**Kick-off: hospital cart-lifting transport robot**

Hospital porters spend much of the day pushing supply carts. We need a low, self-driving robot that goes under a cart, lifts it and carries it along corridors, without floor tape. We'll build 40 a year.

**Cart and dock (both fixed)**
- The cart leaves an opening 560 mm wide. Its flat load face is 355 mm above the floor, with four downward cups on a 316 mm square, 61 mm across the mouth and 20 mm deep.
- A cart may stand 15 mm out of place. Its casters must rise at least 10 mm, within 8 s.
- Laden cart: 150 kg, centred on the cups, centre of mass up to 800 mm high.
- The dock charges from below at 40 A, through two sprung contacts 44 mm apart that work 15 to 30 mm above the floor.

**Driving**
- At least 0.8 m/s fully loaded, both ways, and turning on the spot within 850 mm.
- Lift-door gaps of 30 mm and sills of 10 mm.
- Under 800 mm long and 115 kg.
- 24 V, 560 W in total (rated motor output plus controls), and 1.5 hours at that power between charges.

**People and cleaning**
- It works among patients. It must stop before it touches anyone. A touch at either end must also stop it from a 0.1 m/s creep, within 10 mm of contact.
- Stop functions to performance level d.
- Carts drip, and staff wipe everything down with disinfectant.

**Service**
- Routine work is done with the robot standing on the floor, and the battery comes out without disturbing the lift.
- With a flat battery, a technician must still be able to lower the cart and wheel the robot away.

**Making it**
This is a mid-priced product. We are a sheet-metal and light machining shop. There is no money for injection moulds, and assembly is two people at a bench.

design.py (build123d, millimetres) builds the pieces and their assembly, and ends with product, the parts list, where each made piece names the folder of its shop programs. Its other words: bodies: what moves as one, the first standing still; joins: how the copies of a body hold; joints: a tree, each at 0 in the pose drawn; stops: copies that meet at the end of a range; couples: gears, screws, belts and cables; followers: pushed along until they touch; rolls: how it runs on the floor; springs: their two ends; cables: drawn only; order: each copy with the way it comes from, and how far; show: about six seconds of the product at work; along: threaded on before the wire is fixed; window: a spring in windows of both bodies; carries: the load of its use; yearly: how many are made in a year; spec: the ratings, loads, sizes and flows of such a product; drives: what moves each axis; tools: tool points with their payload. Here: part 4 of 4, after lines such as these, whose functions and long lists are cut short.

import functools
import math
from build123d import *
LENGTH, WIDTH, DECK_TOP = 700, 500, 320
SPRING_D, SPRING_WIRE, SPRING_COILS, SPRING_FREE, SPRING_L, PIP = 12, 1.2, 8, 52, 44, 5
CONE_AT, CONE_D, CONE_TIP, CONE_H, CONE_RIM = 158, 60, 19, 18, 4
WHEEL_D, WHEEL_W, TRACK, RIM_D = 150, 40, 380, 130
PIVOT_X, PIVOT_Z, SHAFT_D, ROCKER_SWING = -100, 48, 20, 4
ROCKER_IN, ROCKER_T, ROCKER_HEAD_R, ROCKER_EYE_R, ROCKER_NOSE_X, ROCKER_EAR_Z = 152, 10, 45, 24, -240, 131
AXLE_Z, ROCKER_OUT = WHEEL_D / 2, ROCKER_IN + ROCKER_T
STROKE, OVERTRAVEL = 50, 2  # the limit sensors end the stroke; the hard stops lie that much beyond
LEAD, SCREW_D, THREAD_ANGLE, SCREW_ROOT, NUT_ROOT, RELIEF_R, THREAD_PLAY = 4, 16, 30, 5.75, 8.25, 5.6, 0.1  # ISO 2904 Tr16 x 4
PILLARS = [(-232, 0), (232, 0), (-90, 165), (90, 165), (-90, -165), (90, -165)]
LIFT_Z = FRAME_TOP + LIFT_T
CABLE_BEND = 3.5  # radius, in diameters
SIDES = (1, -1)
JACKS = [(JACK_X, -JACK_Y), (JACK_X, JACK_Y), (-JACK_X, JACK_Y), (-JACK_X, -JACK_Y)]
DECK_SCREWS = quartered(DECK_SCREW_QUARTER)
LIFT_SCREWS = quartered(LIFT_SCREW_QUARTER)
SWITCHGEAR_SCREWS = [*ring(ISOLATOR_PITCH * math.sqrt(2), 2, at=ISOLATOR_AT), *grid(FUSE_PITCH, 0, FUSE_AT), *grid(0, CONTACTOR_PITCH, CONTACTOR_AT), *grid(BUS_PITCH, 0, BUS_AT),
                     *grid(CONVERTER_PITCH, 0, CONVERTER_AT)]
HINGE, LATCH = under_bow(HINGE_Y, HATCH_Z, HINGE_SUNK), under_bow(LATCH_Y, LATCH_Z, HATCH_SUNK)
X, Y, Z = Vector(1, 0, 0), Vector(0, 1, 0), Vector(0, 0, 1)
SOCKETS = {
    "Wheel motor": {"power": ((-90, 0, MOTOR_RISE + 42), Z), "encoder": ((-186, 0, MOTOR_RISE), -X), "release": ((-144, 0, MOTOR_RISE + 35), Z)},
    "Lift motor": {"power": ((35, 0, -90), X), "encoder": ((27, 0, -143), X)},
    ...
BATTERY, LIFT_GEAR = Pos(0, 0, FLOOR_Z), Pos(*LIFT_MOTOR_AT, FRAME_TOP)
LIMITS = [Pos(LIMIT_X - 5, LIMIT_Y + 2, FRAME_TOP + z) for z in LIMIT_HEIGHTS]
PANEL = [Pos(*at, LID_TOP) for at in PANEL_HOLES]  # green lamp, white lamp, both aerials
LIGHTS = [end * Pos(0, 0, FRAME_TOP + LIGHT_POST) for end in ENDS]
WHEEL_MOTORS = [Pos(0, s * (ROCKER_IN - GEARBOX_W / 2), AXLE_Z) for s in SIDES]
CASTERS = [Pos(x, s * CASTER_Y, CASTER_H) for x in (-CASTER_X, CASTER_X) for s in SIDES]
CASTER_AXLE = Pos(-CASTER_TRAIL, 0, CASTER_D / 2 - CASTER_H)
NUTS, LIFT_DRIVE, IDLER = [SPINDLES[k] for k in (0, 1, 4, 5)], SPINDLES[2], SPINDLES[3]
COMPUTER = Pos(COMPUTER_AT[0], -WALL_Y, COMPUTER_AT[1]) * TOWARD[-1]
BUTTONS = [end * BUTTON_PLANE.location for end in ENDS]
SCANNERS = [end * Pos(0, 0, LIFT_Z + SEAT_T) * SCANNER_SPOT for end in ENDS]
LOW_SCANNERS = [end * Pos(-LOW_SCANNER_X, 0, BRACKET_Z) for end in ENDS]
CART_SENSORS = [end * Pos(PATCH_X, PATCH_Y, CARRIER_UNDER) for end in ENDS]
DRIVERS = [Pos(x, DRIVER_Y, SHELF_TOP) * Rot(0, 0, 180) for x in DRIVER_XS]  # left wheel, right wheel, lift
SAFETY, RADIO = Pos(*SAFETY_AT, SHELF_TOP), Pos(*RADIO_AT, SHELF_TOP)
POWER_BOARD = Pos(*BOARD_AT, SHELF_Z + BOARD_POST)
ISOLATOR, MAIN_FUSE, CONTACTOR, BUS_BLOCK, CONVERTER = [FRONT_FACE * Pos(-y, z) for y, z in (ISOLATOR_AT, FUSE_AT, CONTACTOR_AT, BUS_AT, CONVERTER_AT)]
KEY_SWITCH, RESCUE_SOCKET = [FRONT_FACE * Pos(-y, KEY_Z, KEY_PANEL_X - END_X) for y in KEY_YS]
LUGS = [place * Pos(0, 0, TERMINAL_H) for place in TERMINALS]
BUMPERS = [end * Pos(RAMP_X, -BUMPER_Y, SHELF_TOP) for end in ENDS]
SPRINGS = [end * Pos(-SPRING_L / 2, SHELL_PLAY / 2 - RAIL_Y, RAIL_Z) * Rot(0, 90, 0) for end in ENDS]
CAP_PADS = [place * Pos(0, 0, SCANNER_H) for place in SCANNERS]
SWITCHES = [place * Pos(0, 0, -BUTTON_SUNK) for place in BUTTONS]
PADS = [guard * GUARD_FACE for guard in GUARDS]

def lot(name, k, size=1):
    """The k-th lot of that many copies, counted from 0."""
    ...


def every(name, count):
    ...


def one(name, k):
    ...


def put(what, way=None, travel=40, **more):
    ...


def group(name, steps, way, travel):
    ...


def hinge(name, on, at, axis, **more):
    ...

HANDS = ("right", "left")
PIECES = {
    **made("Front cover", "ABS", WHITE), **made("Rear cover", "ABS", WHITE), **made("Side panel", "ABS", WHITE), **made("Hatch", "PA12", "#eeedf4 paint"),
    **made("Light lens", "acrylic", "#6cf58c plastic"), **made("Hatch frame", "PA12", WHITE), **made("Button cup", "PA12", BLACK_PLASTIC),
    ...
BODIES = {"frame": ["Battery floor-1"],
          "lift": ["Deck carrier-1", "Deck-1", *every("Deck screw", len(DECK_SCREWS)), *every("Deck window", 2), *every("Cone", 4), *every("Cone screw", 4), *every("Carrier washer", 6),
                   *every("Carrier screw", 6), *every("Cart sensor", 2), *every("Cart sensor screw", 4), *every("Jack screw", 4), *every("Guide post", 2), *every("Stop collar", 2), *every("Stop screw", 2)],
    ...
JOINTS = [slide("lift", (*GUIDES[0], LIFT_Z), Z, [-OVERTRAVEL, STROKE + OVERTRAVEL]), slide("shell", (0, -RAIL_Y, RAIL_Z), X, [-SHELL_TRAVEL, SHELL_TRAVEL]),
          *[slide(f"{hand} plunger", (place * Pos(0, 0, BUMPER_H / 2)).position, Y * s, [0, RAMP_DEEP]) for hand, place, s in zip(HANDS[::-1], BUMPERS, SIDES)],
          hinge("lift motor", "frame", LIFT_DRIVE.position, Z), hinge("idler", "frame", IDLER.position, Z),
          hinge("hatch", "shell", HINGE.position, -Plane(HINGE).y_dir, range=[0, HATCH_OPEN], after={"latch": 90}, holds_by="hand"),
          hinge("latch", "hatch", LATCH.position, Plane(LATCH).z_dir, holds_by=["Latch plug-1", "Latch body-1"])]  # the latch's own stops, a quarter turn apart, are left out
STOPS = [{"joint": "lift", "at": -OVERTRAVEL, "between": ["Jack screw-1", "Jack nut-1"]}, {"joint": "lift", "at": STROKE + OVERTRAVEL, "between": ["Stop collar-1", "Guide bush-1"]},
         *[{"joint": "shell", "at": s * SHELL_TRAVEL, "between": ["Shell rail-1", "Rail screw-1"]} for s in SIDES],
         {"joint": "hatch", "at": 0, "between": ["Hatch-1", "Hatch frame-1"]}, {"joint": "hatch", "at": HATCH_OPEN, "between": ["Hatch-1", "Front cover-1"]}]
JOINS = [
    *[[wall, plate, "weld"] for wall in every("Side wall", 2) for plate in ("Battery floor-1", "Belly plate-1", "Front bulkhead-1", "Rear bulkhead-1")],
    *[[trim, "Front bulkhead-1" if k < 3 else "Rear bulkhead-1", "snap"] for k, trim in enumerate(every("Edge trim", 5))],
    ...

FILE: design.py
for k, (hand, s) in enumerate(zip(HANDS, SIDES)):
    rocker, cover, tray = f"{hand} rocker", ("Front cover-1", "Rear cover-1")[k], ("Control shelf-1", "Drive shelf-1")[k]
    BODIES[rocker] = [*(one(name, k) for name in ("Rocker plate", "Pivot boss", "Caster pad", "Wheel motor", "Wheel housing", "Wheel circlip", "Caster plate")),
                      *lot("Pivot bush", k, 2), *lot("Gearhead screw", k, 4), *lot("Wheel bearing outer", k, 2), *lot("Caster screw", k, 4)]
    BODIES[f"{hand} wheel"] = [*(one(name, k) for name in ("Wheel axle", "Wheel motor output", "Gearhead key", "Hub key", "Wheel spacer", "Wheel hub", "Tyre", "Axle washer", "Axle screw")),
                               *lot("Wheel bearing inner", k, 2)]
    JOINTS += [hinge(rocker, "frame", (PIVOT_X, s * ROCKER_IN, PIVOT_Z), Y, range=[-ROCKER_SWING, ROCKER_SWING], holds_by="load"), hinge(f"{hand} wheel", rocker, (0, s * TRACK / 2, AXLE_Z), Y)]
    STOPS += [{"joint": rocker, "at": ROCKER_SWING, "between": [one("Caster pad", k), one("Buffer", k)]}, {"joint": rocker, "at": -ROCKER_SWING, "between": [one("Rocker plate", k), one("Buffer", k + 2)]}]
    JOINS += [[one("Pivot boss", k), one("Rocker plate", k), "weld"], [one("Caster pad", k), one("Rocker plate", k), "weld"],
              *[[one("Rear pad", k), part, "weld"] for part in ("Rear bulkhead-1", one("Side wall", k), one("Gusset", k))], [one("Gusset", k), "Rear bulkhead-1", "weld"], [one("Tyre", k), one("Wheel hub", k), "glue"],
              *[[bush, one("Pivot boss", k), "press"] for bush in lot("Pivot bush", k, 2)], *[[race, one("Wheel axle", k), "press"] for race in lot("Wheel bearing inner", k, 2)],
              [one("Wheel circlip", k), one("Wheel housing", k), "snap"], *[[nut, tray, "press"] for nut in lot("Shelf nut", k, 2)],
              [one("Lift dowel", k), one("Side wall", k), "press"], *[[pin, ("Front bulkhead-1", "Rear bulkhead-1")[k], "press"] for pin in lot("Bracket dowel", k, 2)],
              *[[strip, one("Side wall", 1 - k), "glue"] for strip in lot("Wall edge strip", k, 2)], [one("Wiper", k), one("Guide bush", k), "press"], [one("Cap pad", k), one("Corner scanner", k), "glue"],
              *[[part, cover, "glue"] for part in (one("Light lens", k), *lot("End tab", k, 2), one("Left seam rib", k), one("Right seam rib", k))],
              *[[part, grommet, "snap"] for lug, grommet in zip(lot("Side lug", k, 2), lot("Rail grommet", k, 2)) for part in (lug, one("Shell rail", k))],
              *[[part, one("Side panel", k), "glue"] for part in (one("Button cup", k), *lot("Side tab", k, 2), *lot("Side lug", k, 2))]]
for k, corner in enumerate(("front right", "front left", "rear right", "rear left")):
    BODIES[f"{corner} swivel"], BODIES[f"{corner} caster"] = lot("Caster fork", k), lot("Caster wheel", k)
    BODIES[f"jack {k + 1}"] = [one("Jack nut", k), one("Nut circlip", k), one("Sprocket", k), *lot("Sprocket screw", k, 4), *lot("Jack bearing inner", k, 2)]
    JOINTS += [hinge(f"{corner} swivel", f"{HANDS[k]} rocker" if k < 2 else "frame", CASTERS[k].position, Z),
               hinge(f"{corner} caster", f"{corner} swivel", (CASTERS[k] * CASTER_AXLE).position, Y), hinge(f"jack {k + 1}", "frame", NUTS[k].position, Z)]
    JOINS += [*[[race, one("Jack nut", k), "press"] for race in lot("Jack bearing inner", k, 2)],
              [one("Jack circlip", k), one("Jack housing", k), "snap"], [one("Nut circlip", k), one("Jack nut", k), "snap"]]


def bearing_steps(name, k, way):
    return [put([one(f"{name} outer", i), one(f"{name} inner", i)], way, 45) for i in k]


def rocker_steps(k):
    out = Y * SIDES[k]
    spindle = [put(one("Wheel housing", k)), *bearing_steps("Wheel bearing", (2 * k + 1, 2 * k), -out), put(one("Wheel circlip", k), -out, 20),
               put(one("Wheel axle", k), -out, 70), put(one("Gearhead key", k), X, 10)]
    return group(f"{HANDS[k]} drive", [
        put(one("Rocker plate", k)), put(one("Pivot boss", k), -out, 20), put(one("Caster pad", k), -Z, 20), put(one("Pivot bush", 2 * k), -out, 25), put(one("Pivot bush", 2 * k + 1), out, 25),
        put([one("Wheel motor", k), one("Wheel motor output", k)], Vector(0, -SIDES[k], 0), 120), *group(f"{HANDS[k]} spindle", spindle, out, 80), put(lot("Gearhead screw", k, 4), out),
        put(one("Wheel spacer", k), out, 30), put(one("Hub key", k), X, 10), *group(f"{HANDS[k]} tyred hub", [put(one("Wheel hub", k)), put(one("Tyre", k), out, 50)], out, 55),
        put(one("Axle washer", k), out, 10), put(one("Axle screw", k), out, 25), *caster_steps(k)], out, 130)


def caster_steps(k):
    return [put([one("Caster plate", k), one("Caster fork", k), one("Caster wheel", k)], -Z, 30), put(lot("Caster screw", k, 4), -Z, 75)]


def jack_steps(k):
    return group(f"jack unit {k + 1}", [put(one("Jack housing", k)), *bearing_steps("Jack bearing", (2 * k, 2 * k + 1), Z), put(one("Jack circlip", k), Z, 15), put(one("Jack nut", k), Z, 45),
                                         put(one("Nut circlip", k), -Z, 15)], Z, 45)


def end_steps(k):
    out = X * -SIDES[k]
    key_panel = [put("Key panel-1"), put(["Key switch-1", "Rescue socket-1"], -X, 30), put(every("Key panel nut", 2), X, 30)]
    nose = [put(one("Nose bracket", k)), put(one("Low scanner", k), -Z, 20), put(lot("Low scanner screw", k, 4), Z, 15)]
    if k == 0:
        nose += [put(every("Bracket nut", 2), -Z, 10), *group("key unit", key_panel, Z, 15), put(every("Key panel screw", 2), Z, 15)]
    return [put(lot("Bracket dowel", k, 2), out, 10), *group(f"{('front', 'rear')[k]} nose", nose, out, 80),
            put(lot("Bracket screw", k, 2), out, 15), put(lot("Guard", k, 2), out, 60), put(lot("Guard screw", k, 4), out, 15), put(lot("Sensing edge", k, 2), out, 15),
            *[put(lot("Edge screw", i, 2), Plane(PADS[i]).z_dir, 15) for i in (2 * k, 2 * k + 1)],
            put(lot("Light post", k, 3), Z, 15), put(one("Light board", k), Z, 30), put(lot("Light board screw", k, 3), Z, 12)]


def shelf_steps(k):
    return [put(lot("Shelf nut", k, 2), Y * SIDES[k], 10), put([one("Bumper switch", k), one("Bumper plunger", k)], Z, 20), put(lot("Bumper switch screw", k, 2), -Z, 15)]


def rail_steps(k):
    out = Y * -SIDES[k]
    return [*group(f"{HANDS[1 - k]} rail", [put(one("Shell rail", k)), put(lot("Rail grommet", k, 2), out, 10)], out, 25), put(lot("Rail screw", k, 2), out, 20), put(one("Shell spring", k), out, 20)]


def cover_steps(k):
    out, normal, axis = X * -SIDES[k], Plane(LATCH).z_dir, Plane(HINGE).y_dir
    door = [put("Hatch-1"), put(["Latch body-1", "Latch plug-1"], normal, 20), put("Latch nut-1", -normal, 12)]
    hatch = [*group("hatch unit", [put("Hatch frame-1"), *group("door", door, -X, 35), put("Hinge pin-1", axis, 20), put("Hinge pin-2", -axis, 20), put("Latch cam-1", -normal, 10),
                                   put("Cam washer-1", -normal, 10), put("Cam screw-1", -normal, 12)], X, 190)]
    steps = [put(("Front cover-1", "Rear cover-1")[k]), put(one("Light lens", k), -out, 170), put(lot("End tab", k, 2), -Z, 15), *(hatch if k == 0 else []),
             put([one("Left seam rib", k), one("Right seam rib", k)], -out, 40)]
    return [*group(f"{('front', 'rear')[k]} shell", steps, out, 190), put(lot("Rib screw", 1 - k, 2), -Y, 15), put(lot("Rib screw", 2 + k, 2), Y, 15)]


def panel_steps(k):
    out, normal = Y * -SIDES[k], Plane(BUTTONS[k]).z_dir
    steps = [put(one("Side panel", k)), put(lot("Side tab", k, 2), -Z, 15), put(lot("Side lug", k, 2), -out, 90), put(one("Button cup", k), -normal, 40),
             put([one("Stop switch", k), one("Stop button", k)], normal, 55), put(one("Stop switch nut", k), -normal, 35)]
    return [*group(f"{HANDS[1 - k]} shell", steps, out, 110), put(lot("Tab screw", k, 2), out, 20)]


def scanner_steps(k):
    steps = [put(one("Scanner seat", k)), put(one("Corner scanner", k), Z, 15), put(lot("Scanner screw", k, 2), -Z, 18), put(one("Cap pad", k), Z, 10)]
    return [*group(f"corner unit {k + 1}", steps, Z, 90), put(lot("Seat screw", k, 2), Z, 40)]


# Service, with the robot on the floor and the deck on: a side panel has two screws in the gap under the deck, and pulls off its pegs. Behind the panels lie the four screws of each
# end cover, the shelves, and the drives, which slide off the cross shaft. From the right side the idler's screw is eased with a spanner, and the draw screw tensions the chain.
# The battery slides out backward once its plugs are drawn and the rear cover and nose bracket are off; the bracket's dowels give the scanner its aim back.
# Levelling: the jack screws go in before the chain. Each nut is turned until its screw's shoulder meets one gauge height, then its sprocket is clamped in the slots.
ORDER = [
    put("Side wall-1"), put(["Battery floor-1", "Belly plate-1"], -Y, 20), put("Side wall-2", -Y, 20), put("Front bulkhead-1", -X, 50), put("Rear bulkhead-1", X, 20),

    put(every("Rear pad", 2), -Z, 65), put(every("Gusset", 2), -X, 70), put(every("Edge trim", 3), -X, 15), put(["Edge trim-4", "Edge trim-5"], X, 15), put(every("Buffer", 2), -Z, 20),
    put(every("Buffer nut", 2), Z, 12),
    put(every("Wall edge strip", 4), Z, 10), put("Wall grommet-1", Y, 15), put("Cross shaft-1", Y, 300), put("Collar-1", Y, 125), put("Collar-3", -Y, 125), *rocker_steps(0), *rocker_steps(1),
    put("Collar-2", Y, 25), put("Collar-4", -Y, 25), *caster_steps(2), *caster_steps(3),
    *group("charge unit", [put("Charge block-1"), put(every("Charge contact", 2), -Z, 10), put(every("Contact screw", 4), -Z, 22), put(every("Contact nut", 4), Z, 12),
                           put(every("Terminal post", 2), Z, 12), put(every("Terminal post screw", 2), -Z, 18), put(every("Cable lug", 2), Z, 10), put(every("Lug washer", 2), Z, 10),
                           put(every("Terminal screw", 2), Z, 15)], -Z, 30),
    put(every("Charge block screw", 4), -Z, 15), put("Computer-1", -Y, 120), put(every("Computer screw", 4), -Y, 50),
    put(["Isolator-1", "Main fuse-1", "Contactor-1", "Bus block-1", "Converter-1"], -X, 70), put(every("Switchgear screw", len(SWITCHGEAR_SCREWS)), -X, 50),
    *group("drive tray", [put("Drive shelf-1"), put("Shelf trim-1", Z, 10), *shelf_steps(1), put("Shelf edge strip-1", X, 12), put(every("Motor driver", 2), Z, 20),
                          put(every("Driver screw", 4), -Z, 15)], Y, 170),
    put(lot("Shelf screw", 0, 3), Y, 15), put("Motor driver-3", Z, 40), put(lot("Driver screw", 2, 2), -Z, 15),
    *group("control tray", [put("Control shelf-1"), put("Shelf trim-2", Z, 10), *shelf_steps(0), put(every("Board standoff", 4), -Z, 15),
                            put(["Safety controller-1", "Radio-1"], Z, 20), put(every("Controller screw", 4), -Z, 15), put("Power board-1", Z, 20), put(every("Power board screw", 4), Z, 12)], -Y, 170),
    put(lot("Shelf screw", 1, 3), -Y, 170), put(every("Lift dowel", 2), Z, 15),
    *group("lift unit", [
        put("Lift plate-1"), *[step for k in range(4) for step in jack_steps(k)], put(every("Jack housing screw", 16), Z, 30), put(every("Guide bush", 2), Z, 20), put(every("Guide bush screw", 6), Z, 45),
        put(["Lift motor-1", "Lift motor shaft-1"], -Z, 45), put(every("Lift motor screw", 4), Z, 25), put("Motor key-1", Plane(LIFT_DRIVE).x_dir, 8), put("Motor hub-1", Z, 30),
        put("Motor washer-1", Z, 10), put("Motor hub screw-1", Z, 15), put(every("Sprocket", 5), Z, 25), put(every("Sprocket screw", 20), Z, 15),
        *[put(one("Jack screw", k), Z, 90, lead=LEAD, at=[*at, LIFT_Z]) for k, at in enumerate(JACKS)],
        put(["Idler pin-1", "Idler-1"], Z, 30), put("Idler slide-1", -Z, 15), put("Idler washer-1", -Z, 10), put("Idler screw-1", -Z, 32), put("Chain-1", in_place="threaded"),
        put("Draw block-1", -Z, 15), put(every("Draw block screw", 2), -Z, 20), put("Draw screw-1", Y, 40),
        put("Limit bracket-1", -Z, 20), put(every("Limit bracket screw", 2), -Z, 15), put(every("Limit sensor", 2), -X, 40), put(every("Limit sensor screw", 4), -Y, 15),
        put(every("Guide post", 2), Z, 105), put(every("Stop collar", 2), -Z, 15), put(every("Stop screw", 2), -Z, 25),
        put(every("Pillar", len(PILLARS)), Z, 15), put(every("Stop post", 2), -Z, 12)], Z, 165),
    put(lot("Buffer", 1, 2), path=[[0, 0, -11], [40, 0, 0]]),
    put(every("Lift plate screw", len(LIFT_SCREWS)), Z, 30), put("Battery-1", X, 580), put(every("Battery screw", 2), X, 15), *end_steps(0), *end_steps(1),
    *group("lid unit", [put("Lid-1"), put(every("Chain guard", 2), -Z, 35), put(every("Lid ear", 4), Z, 10), put(every("Lid nut", 2), -Z, 10), put([*every("Grommet", 4), "Lead grommet-1"], Z, 12),
                        put(["Green lamp-1", "White lamp-1", "Aerial-1", "Second aerial-1"], Z, 20), put(every("Panel nut", 4), -Z, 20)], Z, 80),
    put(every("Lid screw", len(PILLARS)), Z, 15), put("Chain cover-1", Z, 15), put(every("Chain cover screw", 2), Z, 15),
    put(every("Wiper", 2), Z, 60), *scanner_steps(0), *scanner_steps(1),
    *group("carrier unit", [put("Deck carrier-1"), put(every("Cart sensor", 2), -Z, 40), put(every("Cart sensor screw", 4), -Z, 15)], Z, 45),
    put(every("Carrier washer", 6), Z, 10), put(every("Carrier screw", 6), Z, 18),
    *group("deck unit", [put("Deck-1"), put(every("Deck window", 2), Z, 10), put(every("Cone", 4), Z, 12), put(every("Cone screw", 4), -Z, 22)], Z, 25), put(every("Deck screw", len(DECK_SCREWS)), Z, 20),
    *rail_steps(0), *rail_steps(1), *cover_steps(0), *cover_steps(1), *panel_steps(0), *panel_steps(1)]


def socket(place, unit, name="lead"):
    at, way = SOCKETS[unit][name]
    return (place * Pos(at)).position, (place * Pos(way)).position - place.position


def cable(d, colour, start, end, route, moving=None, carried=1, free=0):
    """From socket to socket. Each word of route is the next corner: "x120" runs to that x, "z" to the end's z, "x120,z80" slants, "8" goes 8 straight on.
    The first points (carried) ride on the moving body; the next (free) are left out, so that the lead hangs there in one slack bow."""
    corners = [start[0]]
    for word in route.split():
        to = {} if word.isdigit() else {move[0]: float(move[1:]) if move[1:] else dict(zip("xyz", end[0]))[move[0]] for move in word.split(",")}
        corners.append(Vector(*[to.get(axis, value) for axis, value in zip("xyz", corners[-1])]) if to else corners[-1] + start[1] * int(word))
    corners.append(end[0])
    points, radius = [start], CABLE_BEND * d
    for before, corner, after in zip(corners, corners[1:], corners[2:]):
        a, b = (corner - before).normalized(), (after - corner).normalized()
        half = math.radians(a.get_angle(b)) / 2
        middle = corner + (b - a).normalized() * radius * (1 / math.cos(half) - 1)
        for point in ((corner - a * radius * math.tan(half), a), *[(middle, (a + b).normalized())] * (half > 0.5), (corner + b * radius * math.tan(half), b)):
            if min((point[0] - other[0]).length for other in (points[-1], end)) > 1:
                points.append(point)
    points = points[:carried] + points[carried + free:] + [(end[0], -end[1])]
    return {"d": d, "finish": f"{colour} rubber",
            "through": [[moving if moving and k < carried else "frame", [round(v, 2) for v in at], [round(v, 3) for v in way]] for k, (at, way) in enumerate(points)]}


# Electrics. Leads end in keyed plugs, and run straight for a plug's length; switchgear has lugs; motors, sensors, switches and lamps have their leads moulded in.
# Each lead is drawn as one jacket, without plug or ties
# Drive rail: battery (25.3 V, 44 Ah; 20 to 29.7 V) - 60 A fuse - isolator - contactor - bus block, 10 mm2; 24 A rated, 50 A peak. Three fused ways (15 A, 2 x 1.5 mm2) feed the drivers.
# Each driver (15 A, 30 A peak) works one motor: phases and 24 V brake in one lead (wheels 10 A, 20 A peak; lift 5 A, 10 A peak), the encoder in a second.
# The lift's driver also reads both limit sensors. The computer commands the drivers over CAN, and reads battery, radio and, through the safety controller, all four scanners.
# Control rail: 24 V regulated, 2.5 A: isolator - bus block's separate inlet (7.5 A way) - converter (100 W) - power board (5 A fuse). That feeds the computer with its radio (2 A),
# the safety controller with scanners, contactor coil and the drivers' logic (3 A), light strips, lamps and cart sensors. The board has no part in any stop.
# Emergency stop: each button has its own four-core lead, two cores to a channel. The safety controller cuts the drives in two ways, either enough alone: two tested outputs to each driver's safe torque off
# and brake output, and two more (plus and minus) to the contactor's coil. It reads the mirror contact and the drivers back before each start. The key resets it.
# Protective stop: the drivers repeat their encoders to the safety controller, which picks the scanners' fields by speed and direction. Low scanners guard the ends, corner scanners
# the flanks and the gap under the deck. A field that is broken has the drivers brake at 1 m/s2, watched, and then shuts their torque off; the robot starts again when it is clear.
# Contact stop: 2 mm of the shell's travel opens both bumper switches; the sensing edges meet a foot under the arch. Wherever the fields are shrunk the robot creeps at 0.1 m/s,
# and stops in 7 mm. A finger on a corner scanner presses its cap pad: the deck stops, and may only rise.
# Brakes: 2 x 10 Nm give at most 1.4 m/s2 with a full cart, where 1.8 would lift the rear casters. Turned to release, the key opens the stop circuit and feeds both wheel brakes itself,
# from the 2 A way ahead of the contactor. With a flat battery the isolator is opened, and a 24 V pack on the rescue socket (15 A way) frees the brakes or lowers the deck.
# Charging: the two floor contacts go to the battery's switched and fused charge port, 6 mm2, 40 A; they are dead until docked, and the dock's contacts are the sprung ones.
CABLES = [
    # Battery and switchgear
    cable(6, "red", socket(BATTERY, "Battery", "plus"), socket(MAIN_FUSE, "Main fuse", "in"), "x-263 x-285,z196 x-312 z"),
    cable(6, "red", socket(MAIN_FUSE, "Main fuse", "out"), socket(ISOLATOR, "Isolator", "in"), ""),
    cable(6, "red", socket(ISOLATOR, "Isolator", "out"), socket(CONTACTOR, "Contactor", "in"), ""),
    cable(6, "red", socket(CONTACTOR, "Contactor", "out"), socket(BUS_BLOCK, "Bus block", "plus"), "y"),
    cable(6, "black", socket(BATTERY, "Battery", "minus"), socket(BUS_BLOCK, "Bus block", "minus"), "x-280 y32 y56,z196 y84 x-264,y112 y188 z140 x,z z96 y"),
    cable(5, "red", socket(ISOLATOR, "Isolator", "control"), socket(BUS_BLOCK, "Bus block", "control in"), "y-116 x-284,y-132 y-156 z132 y-108 x-268,y-84 y28 y44,z y84 x-304 y"),
    cable(5, "red", socket(LUGS[0], "Cable lug"), socket(BATTERY, "Battery", "charge plus"), "x104 y104 x z"),
    cable(5, "black", socket(LUGS[1], "Cable lug"), socket(BATTERY, "Battery", "charge minus"), "x100 y24 y36,z44 y108 x z"),
    # Drivers' supplies
    cable(6, "black", socket(BUS_BLOCK, "Bus block", "left"), socket(DRIVERS[0], "Motor driver", "supply"), "z x-216 y86 x"),
    cable(6, "black", socket(BUS_BLOCK, "Bus block", "right"), socket(DRIVERS[1], "Motor driver", "supply"), "z x-224 y80 x"),
    cable(6, "black", socket(BUS_BLOCK, "Bus block", "lift"), socket(DRIVERS[2], "Motor driver", "supply"), "z188 x-204 x-184,y144 x-52 x-36,z184 x92 x120,y128 x160 x180,z x208 y80 x"),
    # Motors with their brakes, encoders and limit sensors
    cable(7, "orange", socket(WHEEL_MOTORS[0], "Wheel motor", "power"), socket(DRIVERS[1], "Motor driver", "motor"), "z196 x,y96,z", moving="right rocker", free=2),
    cable(4, "green", socket(WHEEL_MOTORS[0], "Wheel motor", "encoder"), socket(DRIVERS[1], "Motor driver", "encoder"), "x-208 z140 y140,z168 z x-8 y z234 x", moving="right rocker", free=2),
    cable(7, "orange", socket(WHEEL_MOTORS[1], "Wheel motor", "power"), socket(DRIVERS[0], "Motor driver", "motor"), "z208 y-40 x,y0 y94 y112,z", moving="left rocker", free=2),
    cable(4, "green", socket(WHEEL_MOTORS[1], "Wheel motor", "encoder"), socket(DRIVERS[0], "Motor driver", "encoder"), "x-208 z212 x-180 y128 x-164,y152 y z240 x", moving="left rocker", free=2),
    cable(6, "orange", socket(LIFT_GEAR, "Lift motor", "power"), socket(DRIVERS[2], "Motor driver", "motor"), "x x176,y104 x208 z x"),
    cable(4, "green", socket(LIFT_GEAR, "Lift motor", "encoder"), socket(DRIVERS[2], "Motor driver", "encoder"), "x152 y192 z136 x180,z164 z200 y,z216 z236 x"),
    cable(3, "grey", socket(LIMITS[0], "Limit sensor"), socket(DRIVERS[2], "Motor driver", "upper limit"), "y z"),
    cable(3, "grey", socket(LIMITS[1], "Limit sensor"), socket(DRIVERS[2], "Motor driver", "lower limit"), "y z"),
    # Control rail
    cable(5, "black", socket(BUS_BLOCK, "Bus block", "control"), socket(CONVERTER, "Converter", "in"), "x-304 z100 x-264 y104 z148 x-282,z176 z208 y-88 x,y-108 y"),
    cable(5, "black", socket(CONVERTER, "Converter", "out"), socket(POWER_BOARD, "Power board", "supply"), "z192 x-228 x-196,y-172 x-172 x-152,z200 x y"),
    cable(4, "black", socket(POWER_BOARD, "Power board", "computer"), socket(COMPUTER, "Computer", "supply"), "z196 y-108 z156 y-164 x16 x40,y-180 x z"),
    cable(4, "black", socket(POWER_BOARD, "Power board", "safety"), socket(SAFETY, "Safety controller", "supply"), "z204 y-172 x z"),
    # Brake release and rescue supply
    cable(5, "black", socket(RESCUE_SOCKET, "Rescue socket"), socket(BUS_BLOCK, "Bus block", "rescue"), "x-272 y68 x-308 y z100 x"),
    cable(3, "red", socket(KEY_SWITCH, "Key switch", "supply"), socket(BUS_BLOCK, "Bus block", "release"), "x-272 y52 x-292,y76 y z108 x"),
    cable(3, "red", socket(WHEEL_MOTORS[0], "Wheel motor", "release"), socket(KEY_SWITCH, "Key switch", "right brake"), "z157 x-168 x-188,y100 x-204 z116 x-264 z y", moving="right rocker", free=2),
    cable(3, "red", socket(WHEEL_MOTORS[1], "Wheel motor", "release"), socket(KEY_SWITCH, "Key switch", "left brake"), "z157 x-200 x-220,y-100 x-248 z116 x-272 z y", moving="left rocker", free=2),
    # Stop circuit: outputs and read-back
    cable(3, "yellow", socket(SAFETY, "Safety controller", "coil"), socket(CONTACTOR, "Contactor", "coil"), "x-52 z204 y-4 y8,z200 y24 x-228 x-248,z x"),
    cable(3, "yellow", socket(SAFETY, "Safety controller", "mirror"), socket(CONTACTOR, "Contactor", "mirror"), "x-48 x-64,z212 x-108 y-8 y8,z204 y24 x-228 x-244,z192 x z"),
    cable(4, "yellow", socket(SAFETY, "Safety controller", "left drive"), socket(DRIVERS[0], "Motor driver", "safety"), "y-164 x-16 x-32,z208 x-52 y160 x-108 x-136,y x-160 z236 x"),
    cable(4, "yellow", socket(SAFETY, "Safety controller", "right drive"), socket(DRIVERS[1], "Motor driver", "safety"), "y-168 x0 x-20,z212 x y152 x-20 y176 x-1,y z240 x"),
    cable(4, "yellow", socket(SAFETY, "Safety controller", "lift drive"), socket(DRIVERS[2], "Motor driver", "safety"), "y-164 x136 x156,z212 x176 y164 x184,y180 y z240 x"),
    # Stop circuit: inputs
    cable(4, "grey", socket(SWITCHES[0], "Stop switch"), socket(SAFETY, "Safety controller", "near button"), "x44 z x", moving="shell", free=2),
    cable(4, "grey", socket(SWITCHES[1], "Stop switch"), socket(SAFETY, "Safety controller", "far button"), "x-44 z196 y164 y144,z208 y120 x-48,y108 y-144 y-160,z y-180 x", moving="shell", free=2),
    cable(3, "grey", socket(BUMPERS[0], "Bumper switch"), socket(SAFETY, "Safety controller", "near bumper"), "y-148 z196 y-180 x z"),
    cable(3, "grey", socket(BUMPERS[1], "Bumper switch"), socket(SAFETY, "Safety controller", "far bumper"), "y80 x60 z212 y-148 x112 x128,z x144 y-172 x"),
    cable(3, "grey", socket(KEY_SWITCH, "Key switch", "safety"), socket(SAFETY, "Safety controller", "key"), "x-272 y-80 x-288,y-100 y-164 z x"),
    cable(4, "black", socket(SCANNERS[0], "Corner scanner"), socket(SAFETY, "Safety controller", "front corner"), "16 x-148 x-124,y180 x-104 x-76,z212 x-56 y-172 x4 x24,z x"),
    cable(4, "black", socket(SCANNERS[1], "Corner scanner"), socket(SAFETY, "Safety controller", "rear corner"), "16 x164 x144,y-184 x112 z x"),
    cable(3, "black", socket(CAP_PADS[0], "Cap pad"), socket(SAFETY, "Safety controller", "front cap"), "12 z240 y84 x-216 y-180 x z212 y-176,z200 z"),
    cable(3, "black", socket(CAP_PADS[1], "Cap pad"), socket(SAFETY, "Safety controller", "rear cap"), "12 z272 x180,z256 z240 y-180 z x132 x116,y-172 x"),
    cable(4, "black", socket(LOW_SCANNERS[0], "Low scanner"), socket(SAFETY, "Safety controller", "front scanner"), "y84 x-264 z128 y-96 z176 y-168 x-64 x-44,z x"),
    cable(4, "black", socket(LOW_SCANNERS[1], "Low scanner"), socket(SAFETY, "Safety controller", "rear scanner"), "y-164 x260 z x"),
    cable(3, "black", socket(PADS[1], "Sensing edge", "left in"), socket(SAFETY, "Safety controller", "front edges"), "z180 x-260 y-168 x-64 x-40,z200 x-16 x0,y-176 x z"),
    cable(3, "black", socket(PADS[1], "Sensing edge", "left out"), socket(PADS[0], "Sensing edge", "right out"), "z120 y"),
    cable(3, "black", socket(PADS[2], "Sensing edge", "right in"), socket(SAFETY, "Safety controller", "rear edges"), "z x248 y-172 z212 x z"),
    cable(3, "black", socket(PADS[2], "Sensing edge", "right out"), socket(PADS[3], "Sensing edge", "left out"), "z120 y"),
    # Data
    cable(4, "purple", socket(COMPUTER, "Computer", "drives"), socket(DRIVERS[2], "Motor driver", "bus in"), "y-172 x176 y-108 z208 y112 x168,y128 y148 x180,y168 y z236 x"),
    cable(4, "purple", socket(DRIVERS[2], "Motor driver", "bus out"), socket(DRIVERS[1], "Motor driver", "bus in"), "z240 x"),
    cable(4, "purple", socket(DRIVERS[1], "Motor driver", "bus out"), socket(DRIVERS[0], "Motor driver", "bus in"), "z240 x"),
    cable(4, "blue", socket(COMPUTER, "Computer", "safety"), socket(SAFETY, "Safety controller", "computer"), "y-168 z156 x188 z208 x z"),
    cable(3, "grey", socket(COMPUTER, "Computer", "control"), socket(POWER_BOARD, "Power board", "control"), "y-176 z156 x44 x24,y-160 x-52 y-112 z196 y x"),
    cable(4, "blue", socket(COMPUTER, "Computer", "radio"), socket(RADIO, "Radio", "data"), "y z136 x180,z164 z228 x"),
    cable(3, "grey", socket(COMPUTER, "Computer", "battery"), socket(BATTERY, "Battery", "data"), "y-184 z152 x52 x28,y-164 x-80 y-122 z180 x-268 z208 y z"),
    cable(3, "black", socket(PANEL[2], "Panel part"), socket(RADIO, "Radio", "aerial"), "z228 y68 x-220,y48 y32 y16,z240 y-184 x64 x80,y x96 x108,z236 x"),
    cable(3, "black", socket(PANEL[3], "Panel part"), socket(RADIO, "Radio", "second aerial"), "z228 y-88 y-104,z240 y-124 x-208,y-140 y-176 x100 x120,y x"),
    # Lights
    cable(3, "grey", socket(LIGHTS[0], "Light board"), socket(POWER_BOARD, "Power board", "front light"), "z256 x-260 x-240,z240 x-224 y x"),
    cable(3, "grey", socket(LIGHTS[1], "Light board"), socket(POWER_BOARD, "Power board", "rear light"), "z256 x256 z224 y-144 y-160,z212 y-176 x y"),
    cable(3, "grey", socket(PANEL[0], "Panel part"), socket(POWER_BOARD, "Power board", "green lamp"), "z228 y-4 y-20,z236 y-112 x-212,y-132 y-176 x y"),
    cable(3, "grey", socket(PANEL[1], "Panel part"), socket(POWER_BOARD, "Power board", "white lamp"), "z228 x-216 y20 y4,z236 y-180 x-140 x-116,y x"),
    # Cart sensors: a slack bow under the deck, then down through the lid's middle
    cable(3, "black", socket(CART_SENSORS[0], "Cart sensor"), socket(POWER_BOARD, "Power board", "far sensor"), "y56 x-110 y2,z266 x-2 z230 x y", moving="lift", carried=4, free=3),
    cable(3, "black", socket(CART_SENSORS[1], "Cart sensor"), socket(POWER_BOARD, "Power board", "near sensor"), "y-56 x110 y-2,z266 x2 z230 x y", moving="lift", carried=4, free=3),
]

SWIVELS = [f"{corner} swivel" for corner in ("front right", "front left", "rear right", "rear left")]
product = {
    "name": "Hospital cart-lifting transport robot",
    "yearly": 40,
    "pieces": PIECES,
    "bodies": BODIES,
    "joins": JOINS,
    "joints": JOINTS,
    "stops": STOPS,
    # The chain is not crossed: the motor's sprocket runs on the outside of its loop, and so turns the other way
    "couples": [{"follows": "lift motor", "drive": "jack 1", "between": ["Sprocket-5", "Sprocket-1"], "belt": "Chain-1", "crossed": True},
                *[{"follows": f"jack {k}", "drive": "jack 1", "ratio": 1, "between": [f"Sprocket-{k}", "Sprocket-1"], "belt": "Chain-1"} for k in (2, 3, 4)],
                {"follows": "idler", "drive": "jack 1", "between": ["Idler-1", "Sprocket-1"], "belt": "Chain-1"},
                *[{"follows": f"jack {k}", "drive": "lift", "ratio": -360 / LEAD, "between": [f"Jack nut-{k}", f"Jack screw-{k}"]} for k in (1, 2, 3, 4)]],
    # Wheels: 0.64 Nm x 25 x 0.9 at 120 rpm. Lift: 0.32 Nm x 20 x 0.9 through a 4 mm lead at 0.3 efficiency.
    "drives": [*[{"joint": f"{hand} wheel", "by": [one("Wheel motor", k), one("Wheel motor output", k)], "rated": 14.4, "peak": 28.8, "speed": 720, "brake": True} for k, hand in enumerate(HANDS)],
               {"joint": "lift", "by": ["Lift motor-1", "Lift motor shaft-1"], "rated": 2500, "peak": 4000, "speed": 10, "brake": True}],
    "springs": [{"copy": one("Shell spring", k), "from": ["frame", list(place.position)], "to": ["shell", list((place * Pos(0, 0, SPRING_L)).position)], "window": True} for k, place in enumerate(SPRINGS)],
    "followers": [{"joint": f"{hand} plunger", "between": [one("Bumper plunger", k), one("Shell rail", k)], "toward": -1} for k, hand in enumerate(HANDS[::-1])],
    "tools": [{"on": "Deck-1", "at": [0, 0, DECK_TOP], "payload_kg": 150}],
    "carries": [{"on": ["Deck-1"], "newtons": 1470}],
    "rolls": {"along": [-1, 0, 0], "wheels": [*[[f"{hand} wheel", one("Tyre", k)] for k, hand in enumerate(HANDS)],
                                               *[[name.replace("swivel", "caster"), one("Caster wheel", k)] for k, name in enumerate(SWIVELS)]]},
    "cables": CABLES,
    "order": ORDER,
    "show": [{"light": True, "seconds": 0.3}, {"move": {"roll": -400}, "seconds": 1.4}, {"move": {"lift": STROKE}, "seconds": 1.5},
             {"move": {"roll": 0}, "seconds": 1.4}, {"move": {"lift": 0}, "seconds": 1.5}],
    "spec": {"size": [LENGTH, WIDTH, DECK_TOP + CONE_H], "grams": 100000, "volts": 24, "watts": 560},
}
